**Kick-off: four-rotor crop-spraying drone**

Spraying contractors and growers with small, steep or wet fields need an aircraft that one person can unload, fill and fly where a tractor cannot go. We sell it through farm dealers at a middle price, 2,000 a year. The dealers also repair it, so an arm, a propeller blade or a leg must come off with hand tools.

What it must do:

- Carry 10 L of spray. Tank and battery are changed without tools while the aircraft stands on the ground.
- Take off at no more than 27 kg with a full tank.
- Hover for 10 minutes at 27 kg and land with a fifth of the charge left.
- Full thrust of at least 1.7 times the weight.
- Spray at least 2 L/min, with the outermost nozzles at least 1.6 m apart.
- Measure at most 2.3 m wide with the propellers turning.
- Pack into a pickup bed without tools: 1.3 by 1.3 m, and no more than 700 mm high.
- Take a landing at three times its weight.

It works outdoors in rain, dust and its own drift of pesticide and liquid fertiliser, and is rinsed after each day's work.

It must use the battery that our dealers already stock: 44.4 V, 16 Ah, 4.3 kg, 154 by 74 by 194 mm without its handle, with two pairs of leads on XT90 anti-spark plugs.

We are a farm-aircraft maker working in plastics and light metal. We cannot lay up or mould continuous-fibre composites, so such parts have to be bought as standard sections. Assembly is by hand at benches. Tool money has to come back over 2,000 aircraft a year, so parts that can share a tool should.

## Design

## Weight, thrust and power

The dry budget is 17.9 kg with the battery. A full tank makes that 27.9 kg, already over the limit. Adding up the pieces and wires gives nearer 20 kg, an estimate until one is weighed, so I check thrust and landing at 30 kg.

- **Hover at 27 kg:** 66 N per rotor.
- **Full thrust:** 150 N per rotor for the structure.
- **Landing:** 3 × 30 kg × 9.81 / 4 = 221 N per leg.

The battery holds 44.4 × 16 = 710 Wh. Four-fifths of it over 10 minutes allows 3,400 W, which sets the propeller. A 762 mm disc has 0.456 m², so 66 N needs 510 W of ideal power. Four need 2,040 W, or 3,400 W at 60% overall efficiency.

## Where the tank goes and how the arms fold

| Choice | Taken | Alternative | Why it loses |
|---|---|---|---|
| Propeller | 762 mm | 610 mm | Power rises by 762/610 to 4,250 W: 8 minutes |
| Tank | Stands through the frame, lifts out upward | Wide tank slung below | Comes out only downward, so the aircraft must be lifted |
| Arms | Fold level, rear pair 57 mm above front pair | Fold downward | Rotors are 515 mm out on hinges 340 mm above ground |
| | | Fixed arms | 1,270 mm between rotors plus a 92 mm pod is 1,362 mm |

The rotors stand 1,270 mm apart across and 825 mm along, which leaves 63 mm between the front and rear discs in plan.

Two nylon housings, front and rear, are joined by two bent side plates. The tank and battery hang between them in one moulded well. The housings are open below, so the side plates and landing gear carry the frame's twist.

## Getting thrust into the frame without loading the nylon housings

The arm is a bought carbon tube, 40 mm with a 2 mm wall. At the socket's mouth it sees 150 N × 457 mm = 69 N·m, or 32 MPa on 2,161 mm³. A 30 mm tube with the same wall would be 2.5 times less stiff.

Its cast socket turns on an 8 mm shoulder screw. If the pivot took the whole 77 N·m, its bushes, 38 mm apart, would see 2,050 N, or 28 MPa. A threaded sleeve also wedges the socket against a tongue of the fork. Six turns move it 12 mm and free the 10 mm overlap. The sleeve is nylon, so its grip must be tested for creep and vibration before release.

Each fork bolts through the housing wall to a cast corner block, which also takes the side plate's bolts. Spigots and sleeves pass through the nylon, so the bolts clamp metal on metal and do not relax as plastic creeps.

## Rotor drive

| Per rotor | Needed | Given |
|---|---|---|
| Hover torque | 510 W / 0.7 at 3,100 rpm = 2.2 N·m | 2.5 N·m rated |
| Peak torque | about 4 N·m (estimate) | 5 N·m, 52 A |
| Top speed | 4,200 rpm | 100 rpm/V × 44.4 V = 4,440 rpm unloaded |
| Controller supply | 24 A at rated torque, 56 A peak | 80 A |

There is no reducer. The 12 mm shaft runs in two 6901 bearings, and thrust hangs from its circlip. The bell is a centrifugal fan that draws air through the stator.

Blades fold on 14 mm posts, held at both ends by hub and strap. Each pulls about 2,350 N at 4,200 rpm (estimate), or 14 MPa on the post.

## Liquid, from tank to nozzles

The tank drops onto a probe that opens its outlet valve. Two sprung catches hold it down. A bought diaphragm pump, rated 5 L/min and 3.5 bar, feeds four 110-015 nozzles, each rated 0.6 L/min at 3 bar. Hoses are 12 mm on suction, then 8 and 6 mm. The tip nozzles are 1.8 m apart, inside the rotors' outer edge.

## Materials and processes at 2,000 a year

| Pieces | Material | Process | What it asks of the shape |
|---|---|---|---|
| Housings, belly covers, well, tees, boom joints | PA6-GF30 | Injection moulding | Draft, ribs, cored bosses; housing walls drilled afterwards |
| Blades | PA6-GF30 | Injection moulding, reamed | Cored eye, 0.9 mm edges |
| Canopies | ASA | Injection moulding | Screw wells along the pull |
| Tank | HDPE | Rotational moulding | 3 mm wall, hollow handle |
| Filler cap, tank base | PP | Injection moulding | Cap thread turned |
| Forks, sockets, corner blocks, pods, leg sockets | A380 | Die casting | Stock at bores, seats and the sockets' threads |
| Side plates, valve plate | 5052-H32 | Laser, bend | Flanges with 3 mm inside radius |
| Propeller straps | 5052-H32 | Stamping, milling | Holes reamed |
| Hubs, bells | 6061-T6 | Milling; turning | Few setups |
| Legs, skids, crossbars, struts | 6061-T6 tube | Sawing, drilling | Straight lengths, cross holes |
| Motor shafts | Stainless 303 | Turning | One chucking |
| Gaskets and pads | Foam; EPDM for the filler cap | Die cutting | Flat |

One casting serves all four corner blocks; only the drilling differs. One fork serves both sides, turned over.

## Power and signal leads

Two XT90 sockets feed a board in the rear housing. An AWG8 pair along the left side plate feeds the front board, and signals run along the right. Each arm's harness is gripped at the housing wall and at the pod, with its slack inside the tube. The compass stands on a 34 mm tower, away from the power leads.

## Assembly and repair

1. Bolt forks and corner blocks to the housings, then join them with the side plates. Add leg sockets, well and boards.
2. Build motors, pods and arms on the bench. Hang the arms, clamp on the pods and draw the leads in.
3. Fit pump, covers and canopies, then landing gear, boom and hoses.
4. Fit propellers, tank and battery.

An arm comes off once the belly cover is open, its plugs and grommet are out, and its lock sleeve and hinge screw are undone. A blade needs the strap's two screws, a leg its pinch screws, its crossbar tee's bolts and those of the skid's two leg tees, as the skid blocks its way down.

## Check against the brief

| Target | Verdict |
|---|---|
| 10 L tank | To be tested by filling |
| 27 kg with full tank | **Missed:** 27.9 kg on budget. If the 20 kg estimate holds, it may carry only 7 L. The dry aircraft must come down to 17 kg before release, 3 kg less than that estimate. Which parts can lose it has still to be worked out: without the battery they weigh 15.7 kg, of which the motors are 2.3 kg |
| Tank and battery without tools | Met: catches, strap buckle and plugs |
| 10 minutes' hover | **Missed** by calculation: 10.0 minutes for the rotors alone, 9.8 with the 75 W of pump and electronics. Better blades or motors must raise the overall efficiency from 60% to 62%, to be shown in a hover test |
| Thrust 1.7 × weight | **Missed** at today's weight, to be tested at 27 kg: about 121 N per rotor estimated at 4,200 rpm, (4,200 / 3,100)² = 1.84 × at 27 kg but only 1.65 × at 30 kg, and less once the pack sags below 44.4 V. It lasts 10 s: the fall back to 40 A each then leaves about (40 × 44.4 / 850)^(2/3) = 1.63 × at 27 kg. For 1.7 × to last, the fall-back must rise to 43 A, or 87 A per plug, if the motors stand the heat |
| 2 L/min | To be tested: 2.4 L/min at 3 bar |
| Nozzles 1.6 m apart | Met: 1.8 m |
| 2.3 m wide, propellers turning | Met: 2.03 m |
| Folded 1.3 × 1.3 m | Met: about 1.15 m wide, 1.08 m long |
| 700 mm high | Met: about 610 mm |
| Landing at 3 × weight | To be tested: 221 N × 83 mm gives 49 MPa in the leg at its socket; tees and side plates unproven |
| Rain, drift and rinsing | To be tested: gaskets, grommets and the motors, whose fans draw in drift and dust; their 6901 bearings must be ordered sealed |
| Hand-tool repair | Met: arm, blade and leg are held by screws and nuts |
| Unloaded by one person | To be tried: about 15.7 kg without the battery |
| Middle price, return of tool money | Not costed: pieces, tools and labour must be priced before release |

Weak spots still open:

- The aircraft must not fly without its legs, crossbars and skids, because they stiffen the frame in a turn.
- At full power each XT90 carries about 112 A, above its 90 A rating, and an overheated plug could bring the aircraft down. The speed controllers must therefore be set to allow full power for 10 s and then fall back to 40 A each, which makes 81 A per plug with pump and electronics. Before release, worn plugs must stand 10 s at 112 A on the bench.
- The inner nozzles hang only 27 mm above flat ground, so stubble can reach them. Longer struts must lift the boom; the buyer has still to say how high the stubble stands.
- Glass-filled blades need a spin test before anything else is released.

The cut in weight is not yet in the model, which still shows the aircraft estimated at 20 kg dry.

design.py (build123d, millimetres) builds the pieces and their assembly, and ends with product, the parts list, where each made piece names the folder of its shop programs. Its other words: bodies: what moves as one, the first standing still; joins: how the copies of a body hold; joints: a tree, each at 0 in the pose drawn; stops: copies that meet at the end of a range; followers: pushed along until they touch; order: each copy with the way it comes from, and how far; show: about six seconds of the product at work; limbs: a latch, tab or flap that bends as part of its piece; carries: the load of its use; yearly: how many are made in a year; spec: the ratings, loads, sizes and flows of such a product; drives: what moves each axis; tools: tool points with their payload; balances: it walks, flies, swims or balances; harnesses: wires and cables with their ends, holds and runs, cut to length. Part 1 of 3:

FILE: design.py
"""Four-rotor 10 L crop sprayer with cross-folding arms, plug-in tank and spray boom. The nose points to +y."""
import functools
import math

from build123d import *


# Arms
HINGE_X, HINGE_Y = 165, 203  # on the arm's axis, abreast of the pivot
FRONT_Z, REAR_Z = 340, 397  # two levels, so that the folded arms cross
SWEEP, DIHEDRAL, FOLD = 24, 2, 120
REAR_FOLD, REAR_ROLL = 120.7, 1.7  # the roll lifts the rear arms over the front hinges as they fold
ARM_LENGTH, ARM_D, ARM_WALL = 515, 40, 2
PIVOT_Y, PIVOT_D, PIVOT_LENGTH, PIVOT_SEAT = 34, 8, 60, 27  # shoulder screw ISO 7379, on milled seats
CROSS_PIN_D, PIN_GRIP = 4, 0.02  # an m6 pin in a hole reamed that much under
FORK_BACK, FORK_FLANGE, FORK_FRONT, FORK_HALF, FORK_GAP, FORK_DRAFT = -22, 6, 19, 30.5, 24.5, 1
LIMITER_D = 10  # metal passes through the nylon at each bolt of the frame
BLOCK_LEGS, BLOCK_HALF, BLOCK_WAIST, BLOCK_PAD, BLOCK_WALL, BLOCK_RISE = (54, 42), 27, 14, 6.5, 2.4, 1.6
FORK_BOLTS = [(y, z) for z in (-19, 19) for y in (-4, 14)]
FORK_SEAT, WIRE_WAY, MOUTH_D = (-14, 21.5), 25, 32
GROMMET_HOLE, GROMMET_LIP, LEADS = 20, 1.5, {"Arm": 9, "Trunk": 12, "Pump": 5, "Signal": 3}  # each grommet grips its lead
TONGUE_END, TONGUE_EDGE, TONGUE_R, WEDGE_R, WEDGE = 31, -12, 22.6, 26.2, 8  # the sleeve wedges over the fork's tongue
SOCKET_BACK, SOCKET_END, TUBE_START, CROSS_PIN_X = -8, 58, -5, 13
LOCK_D, LOCK_PITCH, LOCK_START, LOCK_TURNS = 48, 2, 37, 6  # thread M48 x 2
SLEEVE_START, SLEEVE_STEP, SLEEVE_END = 21, 65, 87
KNUCKLE_D, HINGE_BUSH, BUSH_FLANGE, HINGE_WASHER, HINGE_PLAY, LEAD_IN = 19, 10, 1, 1.6, 0.15, 0.5
CLIP_AT, CLIP_HEIGHT, CLIP_R, CLIP_WIDTH, CLIP_FOOT, CLIP_SCREWS = (2.4, 10), 32.5, 24.8, 16, 3.5, (-12.2, 12.2)

# Motor pods: origin where the arm's axis meets the shaft's
POD_D, POD_FLOOR, POD_WALL, POD_RIM, CLAMP_GAP = 92, -22, 2.5, 8, 0.5
CLAMP_END, TUBE_STOP, CLAMP_R, CLAMP_EAR = -103, -60, 23, 7
BUNG_LENGTH = 8
PEG_X, PEG_D = -87, 6  # the peg clocks the pod on its tube and keeps it there
CLAMP_SCREWS = [(x, y) for x in (-81, -93) for y in (-27, 27)]
CARRIER_SCREWS, CARRIER_SEAT = [(x, y) for x in (-27.5, 27.5) for y in (-27.5, 27.5)], 1
CARRIER_FLANGE, CARRIER_RIBS, CARRIER_TOP, STATOR_BORE, PHASE_X, PHASE_HOLE = 11, 13, 36, 32, 25, 14
STATOR_D, STATOR_Z, STATOR_HEIGHT = 81, 17.5, 20
BELL_D, BELL_SKIRT, BELL_LIP, BELL_UNDER, BELL_SEAT, BELL_TOP, BELL_SPIGOT = 89, 15, 38, 40, 42, 47, 85
FAN_WAYS, FAN_WAY, FAN_R, FAN_LID, FAN_HUB_R = 10, 14, (28.5, 33.5), 45, 13  # the bell is a centrifugal fan: its ways, their width and their centres
FAN_SLOT_D, FAN_SLOT_R = 25, 48
SHAFT_D, SHAFT_END, SHAFT_HEAD, SHAFT_RAMP, SHIM, CIRCLIP_GROOVE = 12, 4, (15, 2), 0.3, 0.3, (11.5, 1.1)  # groove for DIN 471 12 x 1
BEARING_D, BEARING_WIDTH, BEARING_SEAT, JOURNAL_D = 24, 6, 23.99, 11.99  # 6901 pressed into M6; the g5 shaft slides through both
HUB_TOP, HUB_WIDTH, EAR_TOP, BLADE_PIVOT, BLADE_ROOT, BLADE_EYE, STRAP, STRAP_WAIST = 52, 30, 61, 38, 12, 42, 4, 20
POST_D, POST_PLAY, POST_FILLET, SPIGOT_D, BLADE_BUSH, BLADE_WASHER = 14, 0.03, 0.5, 10, 16, 1
BLADE_PLAY, WAVE_GAP, WAVE_SEAT = 0.4, 1, 24  # a wave washer of 1.6 free height presses in a seat under the strap
HUB_SCREWS = [(x, y) for x in (-10, 10) for y in (-15, 15)]
BLADE_Z = HUB_TOP + BLADE_WASHER + BLADE_ROOT / 2
STRAP_Z = HUB_TOP + BLADE_ROOT + 2 * BLADE_WASHER + BLADE_PLAY
POST_SHOULDER, POST_TOP = STRAP_Z - BLADE_PLAY + WAVE_GAP, STRAP_Z + STRAP - 0.3
# 30 x 9 inch blade: distance from its pivot, chord, pitch angle, thickness, camber in percent
BLADE = [(0, 32, 0, 5.3, 0), (12, 32, 0, 5.3, 0), (24, 32, 0, 5.3, 0), (47, 41, 10, 5.1, 2), (76, 57, 17, 4.6, 4.5), (110, 64, 14, 4.3, 5), (158, 60, 11, 4, 5),
         (215, 51, 8.5, 3.5, 5), (274, 40, 7, 2.8, 5), (319, 29, 6, 2.2, 5), (343, 15, 5.5, 1.8, 4)]
BLADE_EDGE, BLADE_FOLD = 0.9, 112
LAMP_X, LAMP_Z, LAMP_SIZE, LAMP_SCREWS, LAMP_LEAD, LAMP_HOLE, LENS_FLOOR = -58, -25, (20, 39), (-14, 14), 3, 8, 2
ESC_SIZE, PHASE_SOCKET, LEAD_WAY, POD_DRAIN = (60, 38, 13), (-12, -9), 35, [(-38.5, 0)]
PCB = 1.6

# Housings: origin on the centre line, at the level of their arms, +y away from the tank
HOUSING_BACK, HOUSING_HALF, HOUSING_WALL, HOUSING_SHOULDER = 165, 33, 3.5, 225
FRONT_NOSE, REAR_NOSE = (55, 320), (62, 267)
RIB, RIB_DEPTH, BOLTED_WALL = 2.1, 14, 4.5
BELLY_DEPTH, COVER_WALL, SCREW_FLOOR = 32, 2.5, 3
BELLY_SCREWS = {False: [(-76, 236), (76, 236), (-60, 184), (60, 184)], True: [(-108, 227), (108, 227), (0, 184), (0, 302)]}
CANOPY_SCREWS = {False: [(-104, 196), (104, 196), (-32, 240), (32, 240)], True: [(-104, 196), (104, 196), (-42, 290), (42, 290)]}
BOARD_SIZE, BOARD_Y, BOARD_Z, BOARD_THICK = (124, 56), 222, 10, 2
BOARD_SCREWS = [(-57, -23), (57, -23), (-57, 23), (57, 23), (0, 0)]
TERMINALS = {"J13": (-30, -12), "J14": (-12, -12), "J15": (12, -12), "J16": (30, -12), "J17": (-49, -10), "J18": (-49, 8)}  # minus and plus: two supplies, the trunk
TERMINAL_HEIGHT, ARM_AMPS, PHASE_AMPS = 7, 24, 26
TOWER_AT, TOWER_D, TOWER_HEIGHT = (0, 261), 36, 34  # it stands the compass off from the power wiring
DECK_HOLES, DECK_HOLE_D = [(-78, 196), (78, 196)], 22
INLET_X, INLET_Y, INLET_SCREWS, INLET_HEIGHT = (-21, 21), 181, (-16, 16), 14  # XT90 panel sockets
TRUNK_TIES, TIE_SLOT = [(-112, 390), (-43, 378), (25, 364), (100, 352)], (8, 3.4, 6)  # slot: length, width, offset
PUMP_AT, PUMP_DROP, PUMP_PORT = (45, 205), 26, (34, 57)
PUMP_SCREWS = [(x, y) for x in (-30, 30) for y in (-12, 16)]
BELLY_HOLES = [(-34, 232), (-18, 266)]  # for the leads of pump and flow meter

# Centre frame
PLATE_X, PLATE_THICK, PLATE_BEND, PLATE_TOP, PLATE_LOW = 92, 3, 3, 424, 286
END_FLANGE, TOP_FLANGE, TOP_FLANGE_Y, FLANGE_Z, FLANGE_CORNER, WINDOW_CORNER = 44, 24, (-134, 78), (-32, 26), 4, 8
FLANGE_FOOT = 20  # the end flanges taper down past the leg sockets, and pass the frame's twist into the landing gear
TRUNK_X = 118
FRAME_BOLTS = [(side * x, z) for side in (1, -1) for z in (-22, 20) for x in (103, 126)]
WELL_BOLT_X, WELL_BOLT_Y = 108, (-124, -40, 62)
WELL_WALL, WELL_FLOOR, WELL_DRAFT, SHUT_OFF, POCKET_SIZE = 3, 278, 0.7, 3, (160, 80)
COLLAR, COLLAR_DRAFT, WELL_COLLAR, GUIDE_FOOT = [(87.2, -72.1), (87.2, 70.2), (0, 72.2, 0)], 0.55, 362, 300  # the guides bring the outlet within 5 mm of the probe
CATCH_Y, CATCH_WIDTH, CATCH_NOSE, CATCH_GROOVE = -43, 24, 82.5, (30, 7.5, 3)  # groove: length and height of its floor, depth
BATTERY_SIZE, BATTERY_Y = (154, 74, 194), -114.5
BELT_Y, BELT_WIDTH, BELT_THICK, BELT_SLOT_X = -21, 20, 1.5, 85.5  # the battery strap
BATTERY_PAD, CONTROLLER_PAD, PAD_CORNER, PAD_Z = (40, 15, 3), (60, 40, 4), 4, 385  # foam; the pack squeezes its pads by 0.5
SEAL_GAP, SEAL_WIDTH, SEAL_THICK, INLET_FLANGE, INLET_BODY = 1, 6, 1.5, (40, 17), (22, 11)  # foam gaskets, squeezed by a third

# Tank
TANK_WALL, TANK_ROUND, TANK_FLOOR, TANK_SEAT, STEM_HALF = 3, 10, 134, 432, 85
NECK_AT, NECK_TILT, NECK_D, NECK_PITCH, NECK_HEIGHT = (0, 147, 556), 20, 91, 6, 33
NECK_THREAD, THREAD_HEIGHT, CAP_BORE, CAP_GROOVE, CAP_RELIEF = (14, 2), 1.5, 91.6, (94.6, 3.15), (28, 34)  # start and turns of the thread
FLUTE_AT, FLUTE_D = (76, 78, 548), 52
CAP_D, CAP_HEIGHT, CAP_WALL, CAP_LEAD = 101, 38, 3, 1.6
BASE_SIZE, BASE_Z, BASE_WAIST, BASE_TOP, BASE_DOME = (170, 137), 116, 135, 152, 88
OUTLET_NECK, OUTLET_THREAD, OUTLET_PITCH, OUTLET_END = 35, 37.4, 25.4 / 6, 121.6  # bottle neck 38-400
OUTLET_D, OUTLET_BORE, OUTLET_MOUTH, OUTLET_THROAT, OUTLET_SEAL, VENT_D = 20, 13.4, 28, 124, (35, 27, 3), 6  # the mouth catches the probe within 10 mm
PROBE_D, PROBE_RING, PROBE_GROOVE, PROBE_RING_Z = 13.1, (10, 2), (10.2, 2.6), OUTLET_THROAT + 12  # the O-ring is squeezed 20%

# Landing gear and boom
SKID_X, SKID_Z, SKID_HALF, FOAM_D, FOAM_BORE, FOAM_START, PLUG_THICK = 211, 20, 322, 40, 19, 147, 3
LEG_Y, SPLAY, LEG_LENGTH, TUBE_D, TUBE_WALL = 128, 20, 300, 20, 1.5
CROSSBAR_Z, CROSSBAR_D = 97, 18
TEE_R, TEE_WALL, TEE_HALF, TEE_STOP, TEE_BOLT, TEE_BRANCH, TEE_BOSS, TEE_GAP = 13, 3, 18, 17, 29, 41, 13.5, 0.25
GUSSET_BOLT = (25, 18)
LEG_GRIP, LEG_SOCKET_R, LEG_PAD, PINCH_OUT, PINCH_HALF, PINCH_AT, SLIT = 58, 13, 5.6, 16.5, 7, (-34, -50), 1.5
LEG_BORE = TUBE_D + 0.03
LEG_SCREWS = [(y, z) for y in (-17, 17) for z in (-6, 28)]
STRUT_LENGTH, BOOM_RISE, BOOM_TAIL, BOOM_PINS = 111, 5.5, -22, (-15, 0)
BOOM_JOINT, BOOM_END, NOZZLES = 388, 742, (105, 720)
JOINT_LENGTH, JOINT_STOP, JOINT_EYE, JOINT_LUG, JOINT_PINCH, JOINT_DROP, JOINT_CHEEK = 42, 10, 19, 4.5, (23, 35), -16, 5.5
BOOM_LOCK, EYE_D = 10, 5  # M4 thumb screw in a brass insert
BOOM_BUSH, BOOM_WASHER, BOOM_SPRING = 4, 0.8, 0.45  # the bush is shorter than its lug, so the disc spring presses the lugs together
NOZZLE_PORT_Z, NOZZLE_PORTS, NOZZLE_CAP_Z = -29, (-46, 21), -78
VALVE_PLATE_Z, VALVE_PLATE, VALVE_BOLT_X = CROSSBAR_Z + CROSSBAR_D / 2, 3, (-9, 9)
LINE_Z, METER_AT, MANIFOLD_Y, MANIFOLD_HALF = 94, (42, 22), -58, 58
COUPLING_SCREWS, METER_SCREWS, MANIFOLD_SCREWS = [(-16, -9), (16, 9)], [(0, -14), (0, 14)], [(-30, 0), (30, 0)]

CLEAR = {2.9: 3.4, 3: 3.4, 4: 4.5, 4.2: 4.8, 5: 5.5}
PILOT = {2.9: 2.3, 4.2: 3.3}
PITCH = {3: 0.5, 4: 0.7, 5: 0.8}
CUT, KEEP = Mode.SUBTRACT, Mode.INTERSECT


def tan(degrees):
    return math.tan(math.radians(degrees))


def sin(degrees):
    return math.sin(math.radians(degrees))


def cos(degrees):
    return math.cos(math.radians(degrees))


# ---------------------------------------------------------------- sketches and features

def oblong(width, depth, x=0, y=0):
    return [(x - width / 2, y - depth / 2), (x + width / 2, y - depth / 2), (x + width / 2, y + depth / 2), (x - width / 2, y + depth / 2)]


def both_sides(half):
    """A counter-clockwise outline from its right half."""
    return [*half, *((-p[0], *p[1:]) for p in reversed(half) if p[0])]


def inset(points, by):
    """A counter-clockwise outline with each side moved inward."""
    moved = []
    for a, b, c in zip([points[-1], *points], points, [*points[1:], points[0]]):
        m, n = (Vector(p[1] - q[1], q[0] - p[0]).normalized() for p, q in ((a, b), (b, c)))
        shift = (m + n) * (by / (1 + m.dot(n)))
        moved.append((b[0] + shift.X, b[1] + shift.Y, *b[2:]))
    return moved


def sketch(points, radius=0):
    """A polygon with rounded corners; a third number is that corner's own radius."""
    face = Face(Wire.make_polygon([p[:2] for p in points]))
    for p in points:
        if r := p[2] if len(p) > 2 else radius:
            face = face.fillet_2d(r, [face.vertices().sort_by_distance((*p[:2], 0))[0]])
    return face


def slab(points, z0, z1, radius=0, on=Plane.XY, mode=Mode.ADD):
    extrude(on.offset(z0) * sketch(points, radius), z1 - z0, dir=on.z_dir, mode=mode)


def lofted(low, z0, high, z1, radius=0, on=Plane.XY, mode=Mode.ADD):
    loft([on.offset(z0) * sketch(low, radius), on.offset(z1) * sketch(high, radius)], ruled=True, mode=mode)


def drafted(points, z0, z1, draft=1, radius=0, on=Plane.XY, mode=Mode.ADD):
    """An extrusion that narrows from z0 to z1."""
    lofted(points, z0, inset(points, abs(z1 - z0) * tan(draft)), z1, radius, on, mode)


def spun(profile, on=Plane.XY, mode=Mode.ADD):
    """A profile of (radius, height) revolved about the plane's normal."""
    revolve(on * (Plane.XZ * sketch(profile)), Axis(on.origin, on.z_dir), mode=mode)


def posts(places, d, z0, z1, draft=0, on=Plane.XY, mode=Mode.ADD):
    """Round bosses or holes of diameter d at z0, which narrow toward z1."""
    height, way = abs(z1 - z0), on.z_dir * math.copysign(1, z1 - z0)
    feet = [Plane(on.from_local_coords((x, y, z0)), on.x_dir, way) for x, y in places]
    add([Solid.make_cone(d / 2, d / 2 - height * tan(draft), height, foot) if draft else Solid.make_cylinder(d / 2, height, foot) for foot in feet], mode=mode)


def holes(places, d, z0, z1, draft=0, on=Plane.XY):
    posts(places, d, z0, z1, draft, on, CUT)


def chamfered_hole(place, d, half):
    """Through a boss that reaches that far to both sides of z = 0, with a lead-in at each end."""
    r = d / 2
    spun([(0, -half), (r + LEAD_IN, -half), (r, LEAD_IN - half), (r, half - LEAD_IN), (r + LEAD_IN, half), (0, half)], Plane((*place, 0)), CUT)


CENTRE = [(0, 0)]


# ---------------------------------------------------------------- frames

def point(frame, x=0, y=0, z=0):
    return [round(v, 3) for v in (frame * Pos(x, y, z)).position]


def way(frame, x=0, y=0, z=0):
    return [round(v, 6) for v in ((frame * Pos(x, y, z)).position - frame.position).normalized()]


def housing_frame(front):
    return Pos(0, 0, FRONT_Z) if front else Pos(0, 0, REAR_Z) * Rot(Z=180)


def arm_frame(side):
    """In its housing: x along the arm, z up."""
    return Pos(side * HINGE_X, HINGE_Y) * Rot(Z=90 - side * (90 - SWEEP)) * Rot(Y=-DIHEDRAL)


def hinge_frame(front, side):
    """In its housing: x along the arm, y toward the pivot. One fork serves both sides, turned over."""
    return arm_frame(side) * Rot(X=90 + side * (90 - (0 if front else REAR_ROLL)))


def fork_foot(front, side):
    """In its housing: z out of the end wall."""
    return hinge_frame(front, side) * Plane.YZ.offset(FORK_BACK).location


def corner_frame(side):
    """In a housing, where end wall and back wall meet inside: x halves their angle, y leans toward the back wall."""
    back, end = (Plane(wall).offset(-BOLTED_WALL) for wall in (BACK_WALL, fork_foot(True, side)))
    corner = back.intersect(end).intersect(Plane.XY.offset(BLOCK_RISE))
    return Plane(corner, -(back.z_dir + end.z_dir), back.z_dir.cross(end.z_dir)).location


def clip_frame(cheek):
    """On a fork's cheek: x along the parked arm, y outward."""
    face = Pos(FORK_BACK, 0, cheek * FORK_HALF) * Rot(Y=cheek * FORK_DRAFT) * Pos(CLIP_AT[0] - FORK_BACK, CLIP_AT[1])
    return face * Rot(Z=2 * SWEEP - FOLD) * Rot(Y=90 - 90 * cheek)


BACK_WALL = Pos(0, HOUSING_BACK) * Rot(X=90 - DIHEDRAL)  # z out of the housing's wall, toward the tank
NECK = Pos(NECK_AT) * Rot(X=-NECK_TILT)
LEG_LEAN = Rot(Y=-SPLAY)
LEG_TOP = (SKID_X - LEG_LENGTH * sin(SPLAY), SKID_Z + LEG_LENGTH * cos(SPLAY))
CROSSBAR_AT = (CROSSBAR_Z - SKID_Z) / cos(SPLAY)
CROSSBAR_HALF = SKID_X - CROSSBAR_AT * sin(SPLAY)


# ---------------------------------------------------------------- body

def housing_plan(front, z, thicker=0):
    """The outline at height z. The walls lean by the dihedral, so the end walls stand square to the arms. thicker: moves the back and end walls inward."""
    def end_wall(y):
        return (HINGE_X + ((FORK_BACK - thicker) / cos(DIHEDRAL) - (y - HINGE_Y) * sin(SWEEP)) / cos(SWEEP), y)
    return inset(both_sides([end_wall(HOUSING_BACK + thicker), end_wall(HOUSING_SHOULDER), FRONT_NOSE if front else REAR_NOSE]), z * tan(DIHEDRAL))


@functools.cache
def housing_moulding(front):
    rim, deck, under = -HOUSING_HALF, HOUSING_HALF, HOUSING_HALF - HOUSING_WALL
    board_screws = [(x, BOARD_Y + y) for x, y in BOARD_SCREWS]
    inlet_screws = [(x + u, INLET_Y) for x in INLET_X for u in INLET_SCREWS]
    ribs = [oblong(340, RIB, 0, y) for y in ((214, 283) if front else (214,))]
    ribs += [oblong(RIB, 130, x, 276) for x in (-21, 21)] + [oblong(RIB, 130, x, 225) for x in (-PLATE_X, PLATE_X)]
    with BuildPart() as room:
        low, high = (inset(housing_plan(front, z, BOLTED_WALL - HOUSING_WALL), HOUSING_WALL) for z in (rim, under))
        lofted(low, rim, high, under, 2)
        fillet(room.edges().group_by(Axis.Z)[-1], 1.2)
        for rib in ribs:
            drafted(rib, under, under - RIB_DEPTH, 1, mode=CUT)
        holes(BELLY_SCREWS[front], 15, under, rim + 12, 1)
        holes(BELLY_SCREWS[front], 9.6, rim + 12, rim, 1)
        holes(CANOPY_SCREWS[front], 9, under, under - 11.5, 1)
        holes(board_screws, 7.4, under, BOARD_Z, 1)
        if not front:
            holes(inlet_screws, 6.6, under, under - 8.5, 1)
    with BuildPart() as housing:
        lofted(housing_plan(front, rim), rim, housing_plan(front, deck), deck, 6)
        add(room.part, mode=CUT)
        holes(BELLY_SCREWS[front], 9.4, deck, rim + 15, 1)
        holes(BELLY_SCREWS[front], PILOT[4.2], rim, rim + 15)
        holes(CANOPY_SCREWS[front], PILOT[4.2], deck, deck - 13, 0.5)
        holes(board_screws, PILOT[2.9], BOARD_Z, BOARD_Z + 9)
        holes(board_screws, 3.8, deck, BOARD_Z + 11, 1)
        if front:
            holes(DECK_HOLES, DECK_HOLE_D, under, deck, 3)
            posts([TOWER_AT], TOWER_D, deck, deck + TOWER_HEIGHT, 1)
            holes([TOWER_AT], TOWER_D - 6, under, under + TOWER_HEIGHT, 1)
        else:
            holes(inlet_screws, PILOT[2.9], deck, deck - 10)
            for x in INLET_X:
                drafted(oblong(23, 12, x, INLET_Y), under, deck, 3, 1, mode=CUT)
    return housing.part


def housing_drillings(front):
    """Frame, places and diameter of the holes that are drilled in the walls."""
    ends = [fork_foot(front, side) for side in (1, -1)]
    sprue = [(Pos(0, 0, HOUSING_HALF + TOWER_HEIGHT), [TOWER_AT], LIMITER_D)] if front else []  # drilled out, so that the receiver lies flat
    return [*((end, FORK_BOLTS, LIMITER_D + 0.1) for end in ends), *((end, CENTRE, GROMMET_HOLE) for end in ends),
            (BACK_WALL, FRAME_BOLTS, LIMITER_D),
            (BACK_WALL, [(side * TRUNK_X, 0) for side in (1, -1)], GROMMET_HOLE), *sprue]


def drilled_housing(front):
    moulding = housing_moulding(front)
    with BuildPart() as housing:
        add(moulding)
        for frame, places, d in housing_drillings(front):
            holes(places, d, 1, -BOLTED_WALL - 0.2, on=Plane(frame))
    return housing.part


def make_front_housing():
    return drilled_housing(True)


def make_rear_housing():
    return drilled_housing(False)


@functools.cache
def corner_block_casting():
    """A three-cornered cup that ties a hinge fork to a side plate, metal on metal."""
    slope = way(corner_frame(1).inverse() * BACK_WALL, z=1)
    across, along = -slope[0], slope[1]

    def on_leg(leg, length, inward=0):
        return (length * along + inward * across, leg * (length * across - inward * along))

    def hollow(wall):
        return [(wall / across, 0, 0.8), on_leg(-1, 90, wall), on_leg(1, 90, wall)]

    def wedge(plan, half):
        with BuildPart() as part:
            slab(plan, -40, 40)
            drafted(oblong(200, 2 * half), 50, -1, 1, on=Plane.YZ, mode=KEEP)
        return part.part
    back, end = BLOCK_LEGS
    outside = wedge([on_leg(1, 3.5), on_leg(-1, 3.5), on_leg(-1, end), on_leg(-1, end, BLOCK_PAD + 1), on_leg(1, back, BLOCK_PAD + 1), on_leg(1, back)], BLOCK_HALF)
    rooms = [wedge(hollow(BLOCK_PAD), BLOCK_HALF - BLOCK_WALL), wedge(hollow(BLOCK_WALL), BLOCK_WAIST)]
    with BuildPart() as block:
        add(outside)
        for room in rooms:
            add(room, mode=CUT)
    return block.part


def corner_block_drillings(front, side):
    """For each leg: the frame of its face, its tapped holes and its way for the leads."""
    inside, own = Pos(0, 0, -BOLTED_WALL), corner_frame(side).inverse()
    return [(own * fork_foot(front, side) * inside, FORK_BOLTS, CENTRE), (own * BACK_WALL * inside, [p for p in FRAME_BOLTS if p[0] * side > 0], [(side * TRUNK_X, 0)])]


def corner_block(front, side):
    """One casting serves all four corners; each is drilled to the lean of its walls."""
    casting = corner_block_casting()
    with BuildPart() as block:
        add(casting)
        for frame, bolts, leads in corner_block_drillings(front, side):
            holes(bolts, 5, 0, -BLOCK_PAD - 3.5, on=Plane(frame))
            holes(bolts, 4.2, -BLOCK_PAD - 3.5, -BLOCK_PAD - 4.7, 59, Plane(frame))
            holes(leads, WIRE_WAY, 0, -BLOCK_WALL - 0.2, on=Plane(frame))
    return block.part


def make_rear_left_corner_block():
    return corner_block(False, 1)


def make_rear_right_corner_block():
    return corner_block(False, -1)


def make_front_left_corner_block():
    return corner_block(True, -1)


def make_front_right_corner_block():
    return corner_block(True, 1)


def belly(front):
    """The lower cover; its rim lies at z = 0."""
    rim = housing_plan(front, -HOUSING_HALF)
    floor = both_sides([(104, 167), (92, 232), (44, 292)] if front else [(104, 167), (90, 208), (50, 240)])
    screws, lean = BELLY_SCREWS[front], COVER_WALL / BELLY_DEPTH
    pump_screws = [(PUMP_AT[0] + x, PUMP_AT[1] + y) for x, y in PUMP_SCREWS]
    with BuildPart() as skin:
        lofted(rim, 0, floor, -BELLY_DEPTH, 6)
    with BuildPart() as room:
        inner_floor = [(x + (u - x) * lean, y + (v - y) * lean) for (x, y), (u, v) in zip(floor, rim)]
        lofted(inset(rim, 3.6), 0, inset(inner_floor, 3.6), COVER_WALL - BELLY_DEPTH, 2)
        holes(screws, 15.4, -BELLY_DEPTH, 0, 1)
        if front:
            holes(pump_screws, 9.4, -BELLY_DEPTH, 14 - BELLY_DEPTH, 1)
    with BuildPart() as cover:
        add(skin.part)
        add(room.part, mode=CUT)
        holes(screws, 10.4, -BELLY_DEPTH, -SCREW_FLOOR, 1)
        posts(screws, 9.6, 0, SEAL_GAP, 5)  # they limit the gasket's squeeze
        holes(screws, CLEAR[4.2], -SCREW_FLOOR, SEAL_GAP)
        if front:
            holes(pump_screws, PILOT[4.2], -BELLY_DEPTH, 14 - BELLY_DEPTH)
            posts(BELLY_HOLES, GROMMET_HOLE + 5, -BELLY_DEPTH, BOLTED_WALL - BELLY_DEPTH, 3)
            holes(BELLY_HOLES, GROMMET_HOLE + 0.1, BOLTED_WALL - BELLY_DEPTH, -BELLY_DEPTH, 0.6)
        holes([(-40, 185)], 3, -BELLY_DEPTH, COVER_WALL - BELLY_DEPTH)  # drain
    return cover.part


def make_front_belly():
    return belly(True)


def make_rear_belly():
    return belly(False)


def canopy(front):
    """A faceted shell of two tiers; its rim lies at z = 0. A tier: right half of its foot, of its top, and its height."""
    if front:
        tiers = [([(134, 168), (129, 224), (53, 317)], [(122, 171), (117, 220), (50, 294)], 42),
                 ([(70, 166.5), (70, 262), (40, 319)], [(60, 170), (60, 252), (32, 291)], 52)]
    else:
        tiers = [([(133, 168), (130, 224), (60, 264)], [(122, 170), (119, 222), (57, 258)], 23),
                 ([(70, 166.5), (70, 257), (56, 266)], [(62, 169), (62, 253), (51, 261)], 32)]
    plug_bay, tail_panel = oblong(88, 40, 0, 171), oblong(70, 10, 0, 267.5)
    with BuildPart() as room:
        for foot, top, height in tiers:
            share = COVER_WALL / height
            under = [(x + (u - x) * share, y + (v - y) * share) for (x, y), (u, v) in zip(top, foot)]
            lofted(inset(both_sides(foot), COVER_WALL), 0, inset(both_sides(under), COVER_WALL), height - COVER_WALL, 1.5)
        holes(CANOPY_SCREWS[front], 16, 56, 0, 1)
        if not front:
            drafted(inset(plug_bay, -COVER_WALL), 0, 40, -3, 5, mode=CUT)
            drafted(inset(tail_panel, -COVER_WALL), 11, 40, -7, mode=CUT)
    with BuildPart() as shell:
        for foot, top, height in tiers:
            lofted(both_sides(foot), 0, both_sides(top), height, 3)
        if not front:
            drafted(both_sides([(158, 171), (184, 196), (172, 221)]), 0, 3.2, 35, 3)  # wings over the hinges
            drafted(plug_bay, 0, 40, -3, 3, mode=CUT)
            drafted(tail_panel, 13, 40, -7, mode=CUT)
        add(room.part, mode=CUT)
        posts(CANOPY_SCREWS[front], 12, 0, -SEAL_GAP, 5)  # they limit the gasket's squeeze
        holes(CANOPY_SCREWS[front], 11, 56, SCREW_FLOOR, 1)
        holes(CANOPY_SCREWS[front], CLEAR[4.2], SCREW_FLOOR, -SEAL_GAP)
    return shell.part


def make_front_canopy():
    return canopy(True)


def make_rear_canopy():
    return canopy(False)


def side_plate_layout():
    """In (y, z): the web, its windows and holes, and each flange as (from, to, corners of (along, height), holes of (along, height, diameter))."""
    bend = PLATE_BEND + PLATE_THICK
    feet = {front: (PLATE_LOW - level - bend * sin(DIHEDRAL)) / cos(DIHEDRAL) for front, level in ((True, FRONT_Z), (False, REAR_Z))}
    ends = [[tuple(point(housing_frame(front) * BACK_WALL, 0, z, bend)[1:]) for z in (foot, FLANGE_Z[1])] for front, foot in feet.items()]
    top = [(y, PLATE_TOP - bend) for y in TOP_FLANGE_Y]
    web = [*ends[0], top[1], top[0], (-154, PLATE_TOP - bend), (-154, ends[1][1][1]), *ends[1][::-1]]
    windows = [[(-96, 304), (-52, 304), (-52, 398), (-96, 398)], [(-34, 304), (16, 304), (16, 398), (-34, 398)], [(34, 304), (88, 304), (88, 386), (34, 398)]]
    windows += [[(*p, 1.2) for p in oblong(*TIE_SLOT[:2], y, z + up * TIE_SLOT[2])] for y, z in TRUNK_TIES for up in (1, -1)]
    screws = [(end * LEG_Y + y, LEG_TOP[1] + z) for end in (1, -1) for y, z in LEG_SCREWS]
    end_holes = [(z, x - PLATE_X, CLEAR[5]) for x, z in FRAME_BOLTS if x > 0] + [(0, TRUNK_X - PLATE_X, WIRE_WAY)]
    top_holes = [(TOP_FLANGE_Y[1] - y, WELL_BOLT_X - PLATE_X, CLEAR[4]) for y in WELL_BOLT_Y]
    corners = {front: [(foot, FLANGE_FOOT), *((z, END_FLANGE) for z in FLANGE_Z)] for front, foot in feet.items()}
    upward = [[(z - feet[True], *rest) for z, *rest in points] for points in (corners[True], end_holes)]
    downward = [[(FLANGE_Z[1] - z, *rest) for z, *rest in points] for points in (corners[False][::-1], end_holes)]
    flanges = [(*ends[0], *upward), (*ends[1][::-1], *downward), (top[1], top[0], [(TOP_FLANGE_Y[1] - y, TOP_FLANGE) for y in TOP_FLANGE_Y[::-1]], top_holes)]
    return web, windows, screws, flanges


@functools.cache
def make_right_side_plate():
    web, windows, screws, flanges = side_plate_layout()
    bend = PLATE_BEND + PLATE_THICK
    with BuildPart() as plate:
        slab(web, 0, PLATE_THICK)
        for window in windows:
            slab(window, 0, PLATE_THICK, WINDOW_CORNER, mode=CUT)
        holes(screws, CLEAR[4], 0, PLATE_THICK)
        for start, end, corners, bores in flanges:
            run = Vector(end) - Vector(start)
            out = Vector(run.Y, -run.X).normalized()
            with BuildSketch(Plane(end, out, -run)):
                with Locations((0, bend)):
                    Circle(bend)
                    Circle(PLATE_BEND, mode=CUT)
                Rectangle(bend, bend, align=Align.MIN, mode=KEEP)
            extrude(amount=run.length)
            slab([(0, bend), (run.length, bend), *((*p, FLANGE_CORNER) for p in corners[::-1])], PLATE_BEND, bend, on=Plane(start, run, out))
            for along, up, d in bores:
                holes([(along, up)], d, PLATE_BEND, bend, on=Plane(start, run, out))
    return plate.part


def make_left_side_plate():
    return mirrored(make_right_side_plate())


@functools.cache
def collar_comb():
    """What stands of the wall round the tank: the collar, and below it two corner guides, two ribs and two sprung catches."""
    side, height = COLLAR[0][0], WELL_COLLAR - GUIDE_FOOT
    lean = 2 * height * tan(SHUT_OFF)
    with BuildPart() as comb:
        slab(oblong(300, 300), WELL_COLLAR, TANK_SEAT)
        for s in (1, -1):
            drafted(oblong(50, 50, s * side, COLLAR[1][1]), WELL_COLLAR, GUIDE_FOOT, SHUT_OFF)
            drafted(oblong(3, 12, s * 12, COLLAR[0][1]), WELL_COLLAR, GUIDE_FOOT, COLLAR_DRAFT)
            root, tip = (oblong(*size, s * (side - 3.9), CATCH_Y) for size in ((12, CATCH_WIDTH + lean), (12 - 2 * height * tan(COLLAR_DRAFT), CATCH_WIDTH)))
            lofted(root, WELL_COLLAR, tip, GUIDE_FOOT)
    return comb.part


def make_well():
    """Battery pocket and tank collar, which hang from one rim."""
    rim, comb = PLATE_TOP + WELL_WALL, collar_comb()
    pocket, collar = oblong(*POCKET_SIZE, 0, BATTERY_Y), both_sides(COLLAR)
    with BuildPart() as skirt:
        drafted(inset(collar, -WELL_WALL), PLATE_TOP, GUIDE_FOOT, COLLAR_DRAFT, 9)
        add(comb, mode=KEEP)
    with BuildPart() as well:
        drafted(oblong(2 * (PLATE_X + TOP_FLANGE), 240, 0, -41), PLATE_TOP, rim, 2, 6)
        drafted(inset(pocket, -WELL_WALL), PLATE_TOP, WELL_FLOOR, WELL_DRAFT, 7)
        fillet(well.edges().group_by(Axis.Z)[0], 5)
        add(skirt.part)
        drafted(pocket, rim, WELL_FLOOR + WELL_WALL, WELL_DRAFT, 4, mode=CUT)
        fillet(well.edges(Select.LAST).group_by(Axis.Z)[0], 2)
        drafted(collar, rim, GUIDE_FOOT, COLLAR_DRAFT, 6, mode=CUT)
        for s in (1, -1):
            drafted(oblong(3, 120, s * 90), rim, TANK_SEAT, 2, 1)  # the tank's shoulders rest on these rails
            crest, tip = oblong(5.6, CATCH_WIDTH - 0.4, s * (CATCH_NOSE + 2.8), CATCH_Y), oblong(1.2, CATCH_WIDTH - 1, s * (CATCH_NOSE + 4.8), CATCH_Y)
            for land, ramp in ((1, 9), (-1, -3.8)):  # the nose: its lead-in, and the flank that holds the tank down
                drafted(crest, GUIDE_FOOT, GUIDE_FOOT + land, 1)
                lofted(inset(crest, tan(1)), GUIDE_FOOT + land, tip, GUIDE_FOOT + ramp)
            drafted(oblong(4, BELT_WIDTH + 2, s * BELT_SLOT_X, BATTERY_Y + BELT_Y), rim, PLATE_TOP, 3, 1, mode=CUT)
        holes([(s * WELL_BOLT_X, y) for s in (1, -1) for y in WELL_BOLT_Y], 5, rim, PLATE_TOP)
        holes([(x, BATTERY_Y + 6) for x in (-48, 0, 48)], 30, WELL_FLOOR + WELL_WALL, WELL_FLOOR, 3)  # drains
    return well.part


def make_battery_pad():
    with BuildPart() as pad:
        slab(oblong(*BATTERY_PAD[:2]), 0, BATTERY_PAD[2], PAD_CORNER)
    return pad.part


GASKET_Y = 230
GASKETS = {name: [(x, y - GASKET_Y, radius) for x, y in outline] for name, outline, radius in (
    ("front canopy", both_sides([(134, 166.5), (129, 224), (51.5, 318.8)]), 3),
    ("rear canopy", both_sides([(43.5, 190.5), (43.5, 166.5), (133, 166.5), (129.5, 223.8), (58, 265.5)]), 3),
    ("front belly", housing_plan(True, -HOUSING_HALF), 6), ("rear belly", housing_plan(False, -HOUSING_HALF), 6))}


def cover_gasket(name):
    with BuildPart() as gasket:
        slab(GASKETS[name], 0, SEAL_THICK)
        slab(inset(GASKETS[name], SEAL_WIDTH), 0, SEAL_THICK, mode=CUT)
    return gasket.part


def make_canopy_gasket():
    return cover_gasket("front canopy")


def make_rear_canopy_gasket():
    return cover_gasket("rear canopy")


def make_front_belly_gasket():
    return cover_gasket("front belly")


def make_rear_belly_gasket():
    return cover_gasket("rear belly")


def make_inlet_gasket():
    with BuildPart() as gasket:
        slab(oblong(*INLET_FLANGE), 0, SEAL_THICK, PAD_CORNER)
        slab(oblong(*INLET_BODY), 0, SEAL_THICK, 1.5, mode=CUT)
        holes([(x, 0) for x in INLET_SCREWS], 3, 0, SEAL_THICK)
    return gasket.part


def make_controller_pad():
    with BuildPart() as pad:
        slab(oblong(*CONTROLLER_PAD[:2]), 0, CONTROLLER_PAD[2], PAD_CORNER)
    return pad.part


def make_distribution_board():
    with BuildPart() as board:
        slab(oblong(*BOARD_SIZE), 0, BOARD_THICK, 3)
        holes(BOARD_SCREWS, 3.2, 0, BOARD_THICK)
    return board.part


# ---------------------------------------------------------------- arm hinge

@functools.cache
def fork_casting():
    across, root = Plane.YZ, FORK_BACK + FORK_FLANGE
    with BuildPart() as tongue:
        drafted(oblong(20, 60, TONGUE_EDGE - 11), FORK_FRONT - 1, TONGUE_END, FORK_DRAFT, on=across)
        spun([(0, FORK_FRONT - 1), (WEDGE_R + (SLEEVE_START - FORK_FRONT + 1) * tan(WEDGE), FORK_FRONT - 1),
              (WEDGE_R - (TONGUE_END - SLEEVE_START) * tan(WEDGE), TONGUE_END), (0, TONGUE_END)], across, KEEP)
    with BuildPart() as fork:
        drafted([(-28.5, -13, 16), (-10, -FORK_HALF, 12), (45, -FORK_HALF, 2), (45, FORK_HALF, 2), (-10, FORK_HALF, 12), (-28.5, 13, 16)],
                FORK_BACK, FORK_FRONT, FORK_DRAFT, on=across)
        drafted([(TONGUE_EDGE, -25.8, 5), (22, -25.8), (24, -24.3), (60, -24.3), (60, 24.3), (24, 24.3), (22, 25.8), (TONGUE_EDGE, 25.8, 5)],
                FORK_FRONT, root, FORK_DRAFT, on=across, mode=CUT)
        slab([(-30, -40), (25, -40), (25, 8), (7, 43.5, 9), (-30, 45)], -40, 40, mode=KEEP)
        add(tongue.part)
        holes(CENTRE, 2 * TONGUE_R, TONGUE_END, root, FORK_DRAFT, across)
        holes(CENTRE, WIRE_WAY + 3, root, FORK_BACK, 10, across)
        posts(FORK_BOLTS, LIMITER_D, FORK_BACK, FORK_BACK - BOLTED_WALL, 1, across)  # they clock the fork and seat on the corner block
        holes(FORK_BOLTS, 5.9, root, FORK_BACK - BOLTED_WALL, 1, across)
    return fork.part


def make_hinge_fork():
    casting = fork_casting()
    with BuildPart() as fork:
        add(casting)
        slab(oblong(44, 2 * FORK_GAP, FORK_SEAT[0] + 22), -50, -FORK_SEAT[1], 5, Plane.XZ, CUT)  # faces for the bushes' flanges
        chamfered_hole((0, PIVOT_Y), PIVOT_D, PIVOT_LENGTH / 2)
        for cheek in (1, -1):
            slab(oblong(60, 40, 0, PIVOT_SEAT + 20), cheek * PIVOT_LENGTH / 2, cheek * 40, mode=CUT)
            holes([(x, 0) for x in CLIP_SCREWS], 4, 1, -8, on=Plane(clip_frame(cheek)))
    return fork.part


KNUCKLE_HALF = FORK_GAP - BUSH_FLANGE - HINGE_PLAY


def socket_body(stock=0):
    seat, thread_d = TONGUE_R - 0.02, LOCK_D + stock
    with BuildPart() as socket:
        spun([(0, SOCKET_BACK), (17, SOCKET_BACK), (21.1, SOCKET_BACK + 1), (seat - (TONGUE_END - 2) * tan(FORK_DRAFT), 2), (seat, TONGUE_END), (seat, LOCK_START - 1.5),
              (thread_d / 2, LOCK_START), (thread_d / 2, SOCKET_END - 1.5), (seat, SOCKET_END), (19, SOCKET_END + stock), (0, SOCKET_END + stock)], Plane.YZ)
        for up in (1, -1):
            posts([(0, PIVOT_Y)], KNUCKLE_D, 0, up * KNUCKLE_HALF, 1.5)
            drafted(oblong(6, 22, -2, 19), 0, up * 19, 1.5)
            drafted([(14, 8), (19, 8), (19, 24, 5), (7, 37), (3, 34), (14, 22, 1.5)], 0, up * 19, 1.5)  # this brace spreads the thrust's moment into the wall
    return socket.part


def make_arm_socket():
    body, bore = socket_body(), ARM_D / 2 + 0.05
    with BuildPart() as socket:
        add(body)
        spun([(0, SOCKET_BACK), (MOUTH_D / 2, SOCKET_BACK), (MOUTH_D / 2, TUBE_START), (bore, TUBE_START), (bore, SOCKET_END - 0.6), (bore + 0.6, SOCKET_END), (0, SOCKET_END)], Plane.YZ, CUT)
        chamfered_hole((0, PIVOT_Y), HINGE_BUSH, KNUCKLE_HALF)
        holes([(CROSS_PIN_X, 0)], CROSS_PIN_D - PIN_GRIP, -30, 30)
    return socket.part


def sleeve_body(inside):
    with BuildPart() as sleeve:
        spun([(28.8, SLEEVE_START), (27.2, 58), (23.8, 72), (23.3, SLEEVE_END), (20.4, SLEEVE_END), (20.7, 70), *inside, (WEDGE_R, SLEEVE_START)])
        for k in range(12):  # grip ribs
            lofted(oblong(2.6, 3.4, 28.4), SLEEVE_START, oblong(1.6, 2.4, 27.2), 56, on=Plane.XY.rotated((0, 0, 30 * k)))
    return sleeve.part


WEDGE_END = SLEEVE_START + (WEDGE_R - LOCK_D / 2) / tan(WEDGE)


def make_lock_sleeve():
    return sleeve_body([(22.2, SLEEVE_STEP), (LOCK_D / 2, SLEEVE_STEP), (LOCK_D / 2, WEDGE_END)])


def make_parking_clip():
    def jaws(x):
        """A C on a hollow stem, with lead-in lips; the outer lip springs 4.5 mm aside as the arm goes in."""
        thin = abs(x) * tan(0.6)
        inner, outer, top = ARM_D / 2 + 0.3 + thin, CLIP_R - thin, CLIP_HEIGHT
        back, front = ((y, top - math.sqrt(outer ** 2 - y ** 2)) for y in (thin - 6.5, 4.2 - thin))
        lips = [[(outer * cos(a), top + up * outer * sin(a)), (y - 2 - thin, top + up * (z + 3 - thin)), (y - thin, top + up * (z + thin)), (inner * cos(b), top + up * inner * sin(b))]
                for up, a, b, y, z in ((1, 56, 50, 20, 20), (-1, 76, 87, 18, 23))]
        edges = [Edge.make_three_point_arc(lips[0][0], (-outer, top), back), Edge.make_three_point_arc(lips[0][3], (-inner, top), lips[1][3]),
                 Edge.make_three_point_arc(front, (outer * cos(78), top - outer * sin(78)), lips[1][0])]
        for line in (*lips, [back, (back[0], 1), (front[0], 1), front]):
            edges += Wire.make_polygon(line, close=False).edges()
        return Plane.YZ.offset(x) * Face(Wire(edges))
    with BuildPart() as clip:
        loft([jaws(x) for x in (-CLIP_WIDTH / 2, 0, CLIP_WIDTH / 2)], ruled=True)
        loft([Plane.YZ.offset(x) * sketch(both_sides([(7 - abs(x) / 40, 0), (7 - abs(x) / 40, CLIP_FOOT + (CLIP_SCREWS[1] - abs(x)) / 100)])) for x in (-16.5, 0, 16.5)], ruled=True)
        for side in (1, -1):
            drafted(oblong(5.2, 3.8, -1.15, 5.8), 0, side * CLIP_WIDTH / 2, -1, 0.8, Plane.YZ, CUT)
        holes([(x, 0) for x in CLIP_SCREWS], CLEAR[4], 0, CLIP_FOOT + 1)
    return clip.part


# ---------------------------------------------------------------- motor pod

@functools.cache
def pod_base_casting():
    r, part, along = POD_D / 2, -CLAMP_GAP, Plane.YZ
    with BuildPart() as lamp_seat:
        drafted(oblong(LAMP_SIZE[0] + 1.2, LAMP_SIZE[1] + 1.2, LAMP_X), -3, LAMP_Z, 1.5, 4)
        drafted(inset(oblong(*LAMP_SIZE, LAMP_X), 2), LAMP_Z, -12, 3, 2, mode=CUT)
        posts([(LAMP_X, y) for y in LAMP_SCREWS], 9, -11, LAMP_Z, 2)
    with BuildPart() as cradle:
        posts(CENTRE, 2 * CLAMP_R, CLAMP_END, -36, on=along)
        split(bisect_by=Plane.XY.offset(part), keep=Keep.BOTTOM)
        drafted([(CLAMP_END, -26), (-62, -26, 40), (-28, -36), (-28, 36), (-62, 26, 40), (CLAMP_END, 26)], part, -4.5, 2)
        for y in (-25, 25):
            drafted(oblong(23, 14, -87, y), part, -7.5, 2, 5)
        drafted(oblong(-2 * CLAMP_END, 120), part, -30, 2, mode=KEEP)
    with BuildPart() as room:
        posts(CENTRE, POD_D - 2 * POD_WALL - 0.4, POD_RIM, POD_FLOOR + POD_WALL, 1.5)
        fillet(room.edges().sort_by(Axis.Z)[0], 2)
        for turn in range(45, 360, 90):
            drafted(oblong(20, 12, 42.8), POD_FLOOR, POD_RIM, 1.5, 5, Plane.XY.rotated((0, 0, turn)), CUT)
    with BuildPart() as base:
        spun([(0, POD_FLOOR - 4), (5, POD_FLOOR - 4), (8, POD_FLOOR), (r - 0.6, POD_FLOOR, 3), (r, part), (r - 0.25, POD_RIM), (0, POD_RIM)])
        add([cradle.part, lamp_seat.part])
        add(room.part, mode=CUT)
        holes(CENTRE, ARM_D, CLAMP_END - 1, TUBE_STOP, on=along)
        holes(CENTRE, LEAD_WAY, TUBE_STOP, -36, on=along)
        lofted(oblong(24, 34.8, -48), -2, oblong(24, 36, -48), POD_RIM, mode=CUT)  # way for the leads
        holes(CARRIER_SCREWS, 7.4, POD_FLOOR, CARRIER_SEAT, 1.5)
        spun([(0, -1), (PEG_D / 2, -1), (PEG_D / 2 - 0.04, ARM_WALL - 0.3), (PEG_D / 2 - 0.7, ARM_WALL + 0.4), (0, ARM_WALL + 0.4)], Plane((PEG_X, 0, -ARM_D / 2)))
    return base.part


def make_pod_base():
    casting = pod_base_casting()
    with BuildPart() as base:
        add(casting)
        holes(CARRIER_SCREWS, CLEAR[3], 0, POD_RIM)
        holes(CLAMP_SCREWS, 4, 0, -12)
        holes([(LAMP_X, y) for y in LAMP_SCREWS], 3, LAMP_Z, LAMP_Z + 5.5)
        holes([(LAMP_X, y) for y in LAMP_SCREWS], 2.5, LAMP_Z, LAMP_Z + 7)
        holes([(LAMP_X + LAMP_LEAD, 0)], LAMP_HOLE, LAMP_Z, -10)
        holes(POD_DRAIN, 3, LAMP_Z, -10)
    return base.part


def make_tube_bung():
    """It grips the arm's harness, and keeps what gets into the folded tube out of the pod."""
    r, bore = ARM_D / 2 - ARM_WALL, LEADS["Arm"] / 2
    with BuildPart() as bung:
        spun([(bore, 0), (bore + 2.3, 0), (bore + 2.5, BUNG_LENGTH - 3), (r - 2.7, BUNG_LENGTH - 3), (r - 2.5, 0), (r - 0.4, 0), (r + 0.15, 1.5), (r + 0.3, BUNG_LENGTH), (bore - 0.15, BUNG_LENGTH)])
    return bung.part


def make_pod_clamp():
    nose, along = -POD_D / 2 - 1, Plane.YZ
    with BuildPart() as clamp:
        posts(CENTRE, 2 * CLAMP_R, CLAMP_END, nose, on=along)
        for y in (-25, 25):
            drafted(oblong(23, 14, -87, y), CLAMP_GAP, CLAMP_EAR, 2, 5)
        for x in (-99, -72):  # stiffening bands
            spun([(0, x - 3), (CLAMP_R - 1, x - 3), (CLAMP_R + 1.5, x - 2), (CLAMP_R + 1.5, x + 2), (CLAMP_R - 1, x + 3), (0, x + 3)], along)
        drafted(oblong(nose - CLAMP_END, 90, (nose + CLAMP_END) / 2), CLAMP_GAP, 30, 2, mode=KEEP)
        spun([(0, CLAMP_END), (ARM_D / 2, CLAMP_END), (ARM_D / 2, nose - 4), (9, nose - 3), (9, nose), (0, nose)], along, CUT)
        holes(CLAMP_SCREWS, 5, CLAMP_EAR, 0, 2)
    return clamp.part

def carrier_body(seat_r, inside):
    with BuildPart() as carrier:
        spun([(29, POD_RIM), (29.5, POD_RIM - 1.5), (32.9, POD_RIM - 1.5), (33, POD_RIM), (POD_D / 2 - 0.25, POD_RIM), (POD_D / 2 - 0.5, CARRIER_FLANGE),
              (17.4, CARRIER_FLANGE), (17.2, STATOR_Z), (seat_r[0], STATOR_Z), *seat_r[1], *inside])
        posts(CARRIER_SCREWS, 8, CARRIER_FLANGE, CARRIER_RIBS, 3)
        for turn in range(45, 330, 30):  # cooling ribs in the air that enters under the rotor's skirt
            drafted(oblong(24, 2.4, 28), CARRIER_FLANGE, CARRIER_RIBS, 3, on=Plane.XY.rotated((0, 0, turn)))
    return carrier.part


def make_stator_carrier():
    r, seat, low, high = STATOR_BORE / 2 - 0.02, BEARING_SEAT / 2, POD_RIM + BEARING_WIDTH, CARRIER_TOP - BEARING_WIDTH
    body = carrier_body((r, [(r, CARRIER_TOP - 0.5), (r - 0.5, CARRIER_TOP)]),
                        [(seat + 0.4, CARRIER_TOP), (seat, CARRIER_TOP - 0.4), (seat, high), (10.8, high), (10.8, low), (seat, low), (seat, POD_RIM + 0.4), (seat + 0.4, POD_RIM)])
    with BuildPart() as carrier:
        add(body)
        holes(CARRIER_SCREWS, 3, POD_RIM, CARRIER_RIBS)
        holes([(PHASE_X, 0)], PHASE_HOLE, 0, CARRIER_FLANGE)
    return carrier.part


def make_bell():
    r, bore = BELL_D / 2, SHAFT_D / 2
    with BuildPart() as bell:
        spun([(bore, CARRIER_TOP), (7.7, CARRIER_TOP), (7.7, CARRIER_TOP + 1), (8.7, BELL_LIP), (BELL_SPIGOT / 2 - 0.4, BELL_LIP), (BELL_SPIGOT / 2, BELL_LIP + 0.4),
              (BELL_SPIGOT / 2, BELL_SEAT, 0.2), (r, BELL_SEAT), (r, BELL_TOP - 0.8), (r - 3, BELL_TOP), (bore + 0.4, BELL_TOP), (bore, BELL_TOP - 0.4)])
        with BuildSketch(Plane.XY.offset(BELL_LIP)):  # room over the windings
            Circle(FAN_R[1] + FAN_WAY / 2 + 0.3)
            Circle(FAN_HUB_R, mode=CUT)
        extrude(amount=BELL_UNDER - BELL_LIP, mode=CUT)
        with BuildSketch(Plane.XY.offset(BELL_UNDER)):
            with PolarLocations(sum(FAN_R) / 2, FAN_WAYS):
                SlotCenterToCenter(FAN_R[1] - FAN_R[0], FAN_WAY)
        extrude(amount=FAN_LID - BELL_UNDER, mode=CUT)
        with BuildSketch(Plane.XY.offset(BELL_SEAT)):  # outlet slots in the rim
            with PolarLocations(FAN_SLOT_R, FAN_WAYS):
                Circle(FAN_SLOT_D / 2)
        extrude(amount=FAN_LID - BELL_SEAT, mode=CUT)
        holes(HUB_SCREWS, 3, BELL_UNDER, BELL_TOP)
    return bell.part


def make_motor_shaft():
    r, head, top, groove = JOURNAL_D / 2, SHAFT_HEAD[0] / 2, BELL_TOP + SHAFT_HEAD[1], POD_RIM - SHIM - CIRCLIP_GROOVE[1]
    with BuildPart() as shaft:  # 0.04 tight in the bell
        spun([(0, SHAFT_END), (r - 0.5, SHAFT_END), (r, SHAFT_END + 0.8), (r, groove), (CIRCLIP_GROOVE[0] / 2, groove), (CIRCLIP_GROOVE[0] / 2, POD_RIM - SHIM), (r, POD_RIM - SHIM),
              (r, CARRIER_TOP - SHAFT_RAMP), (SHAFT_D / 2 + 0.02, CARRIER_TOP), (SHAFT_D / 2 + 0.02, BELL_TOP), (head, BELL_TOP), (head, top), (0, top)])
    return shaft.part


def hub_outline():
    end, half = BLADE_PIVOT + HUB_WIDTH / 2, HUB_WIDTH / 2
    return both_sides([(14, -20, 6), (23, -half, 10), (end, -half, 14.5), (end, half, 14.5), (23, half, 10), (14, 20, 6)])


def hub_ears():
    """Raised seats of the hub screws. The neck of a folded blade stops against their round ends."""
    x, y = HUB_SCREWS[-1]
    r = (BLADE_PIVOT - x) * sin(BLADE_FOLD) + y * cos(BLADE_FOLD) - BLADE[0][1] / 2
    with BuildSketch() as ears:
        with Locations((0, -y), (0, y)):
            SlotCenterToCenter(2 * x, 2 * r)
    return ears.sketch.faces()


BLADE_POSTS = [(-BLADE_PIVOT, 0), (BLADE_PIVOT, 0)]


def make_propeller_hub():
    r, spigot, ears = (POST_D - POST_PLAY) / 2, (SPIGOT_D - POST_PLAY) / 2, hub_ears()
    with BuildPart() as hub:
        slab(hub_outline(), BELL_TOP, HUB_TOP)
        for x, y in BLADE_POSTS:  # their spigots lead half of the blades' pull into the strap
            spun([(0, BELL_TOP), (r + 1, BELL_TOP), (r + 1, HUB_TOP), (r, HUB_TOP, POST_FILLET), (r, POST_SHOULDER - 0.3), (r - 0.3, POST_SHOULDER),
                  (spigot, POST_SHOULDER), (spigot, POST_TOP - 0.3), (spigot - 0.3, POST_TOP), (0, POST_TOP)], Plane((x, y, 0)))
        for ear in ears:
            extrude(Pos(0, 0, HUB_TOP) * ear, EAR_TOP - HUB_TOP)
        holes(BLADE_POSTS, 5, BELL_TOP, POST_TOP)
        holes(CENTRE, SHAFT_HEAD[0] + 0.03, BELL_TOP, HUB_TOP)
        holes(HUB_SCREWS, CLEAR[3], BELL_TOP, EAR_TOP)
    return hub.part


def strap_outline():
    end, half = BLADE_PIVOT + HUB_WIDTH / 2, HUB_WIDTH / 2
    lobe = [(end, half, 14.5), (BLADE_PIVOT - 6, half, 14), (BLADE_PIVOT - 14, STRAP_WAIST / 2, 10)]
    return both_sides([*((x, -y, r) for x, y, r in reversed(lobe)), *lobe])


def make_propeller_strap():
    with BuildPart() as strap:
        slab(strap_outline(), 0, STRAP)
        holes(BLADE_POSTS, SPIGOT_D, 0, STRAP)
        holes(BLADE_POSTS, WAVE_SEAT, 0, POST_SHOULDER - STRAP_Z)
    return strap.part


def blade_section(x, chord, angle, thick, camber):
    """A cambered aerofoil, its leading edge toward +y; the flat neck has blunter edges."""
    form = [(0, 0), (0.04, 0.45), (0.14, 0.83), (0.32, 1), (0.55, 0.85), (0.8, 0.45), (1, 0)]
    edge = BLADE_EDGE if camber else thick / 2

    def skin(up):
        return [Vector(x, chord * (0.5 - u), chord * ((0.5 - u) * tan(angle) + 4 * u * (1 - u) * camber / 100) + up * (edge + t * (thick - edge)) / 2) for u, t in form]
    top, under, steps = skin(1), skin(-1), [u ** 0.8 for u, _ in form]
    return Face(Wire([Edge.make_spline(top, parameters=steps), Edge.make_line(top[-1], under[-1]), Edge.make_spline(under, parameters=steps), Edge.make_line(under[0], top[0])]))


@functools.cache
def blade_moulding(hand):
    r, half, core = BLADE_EYE / 2, BLADE_ROOT / 2, BLADE_BUSH / 2 - 0.25
    with BuildPart() as blade:
        loft([blade_section(*row) for row in BLADE])
        spun([(0, -half), (r - 0.15, -half), (r, 0), (r - 0.15, half), (0, half)])
        for up in (1, -1):  # cored to a hub, a web and a rim
            spun([(11.7, up * (half + 1)), (11.9, up * 2.2, 0.6), (18.4, up * 2.2, 0.4), (18.6, up * (half + 1))], mode=CUT)
        slab([(0.2 - r, 0), (0.35 - r, half + 1), (-r - 1, half + 1), (-r - 1, -half - 1), (0.35 - r, -half - 1)], -9, 9, on=Plane.XZ, mode=CUT)  # flat for the gate
        spun([(0, -half), (core, -half), (core - 0.1, 0), (core, half), (0, half)], mode=CUT)
        if hand < 0:
            mirror(about=Plane.XZ, mode=Mode.REPLACE)
    return blade.part


def reamed_blade(hand):
    moulding = blade_moulding(hand)
    with BuildPart() as blade:
        add(moulding)
        holes(CENTRE, BLADE_BUSH, -BLADE_ROOT, BLADE_ROOT)
    return blade.part


def make_blade_ccw():
    return reamed_blade(1)


def make_blade_cw():
    return reamed_blade(-1)


def make_lamp_board():
    with BuildPart() as board:
        slab(oblong(*LAMP_SIZE), 0, PCB, 4)
        holes([(0, y) for y in LAMP_SCREWS], 3.2, 0, PCB)
    return board.part


def make_lamp_lens():
    screws, wall, height = [(0, y) for y in LAMP_SCREWS], 1.6, 9
    with BuildPart() as lens:
        drafted(oblong(*LAMP_SIZE), 0, height, 3, 4)
        fillet(lens.edges().group_by(Axis.Z)[-1], 1)
        drafted(oblong(LAMP_SIZE[0] - 2 * wall, 18), 0, height - wall, 3, 2, mode=CUT)
        for _, y in screws:
            drafted(oblong(15, 6.8, 0, y), height, LENS_FLOOR, 2, 2, mode=CUT)
        holes(screws, CLEAR[3], 0, LENS_FLOOR)
    return lens.part


# ---------------------------------------------------------------- tank

def tank_block(front, side, plan, skin):
    """What three views have in common, with all edges rounded, less a skin."""
    with BuildPart() as block:
        slab(inset(both_sides(front), TANK_ROUND), -300, 300, on=Plane.XZ)
        slab(inset(side, TANK_ROUND), -300, 300, on=Plane.YZ, mode=KEEP)
        slab(inset(both_sides(plan), TANK_ROUND), 0, 700, mode=KEEP)
        offset(amount=TANK_ROUND - skin, kind=Kind.ARC)
    return block.part
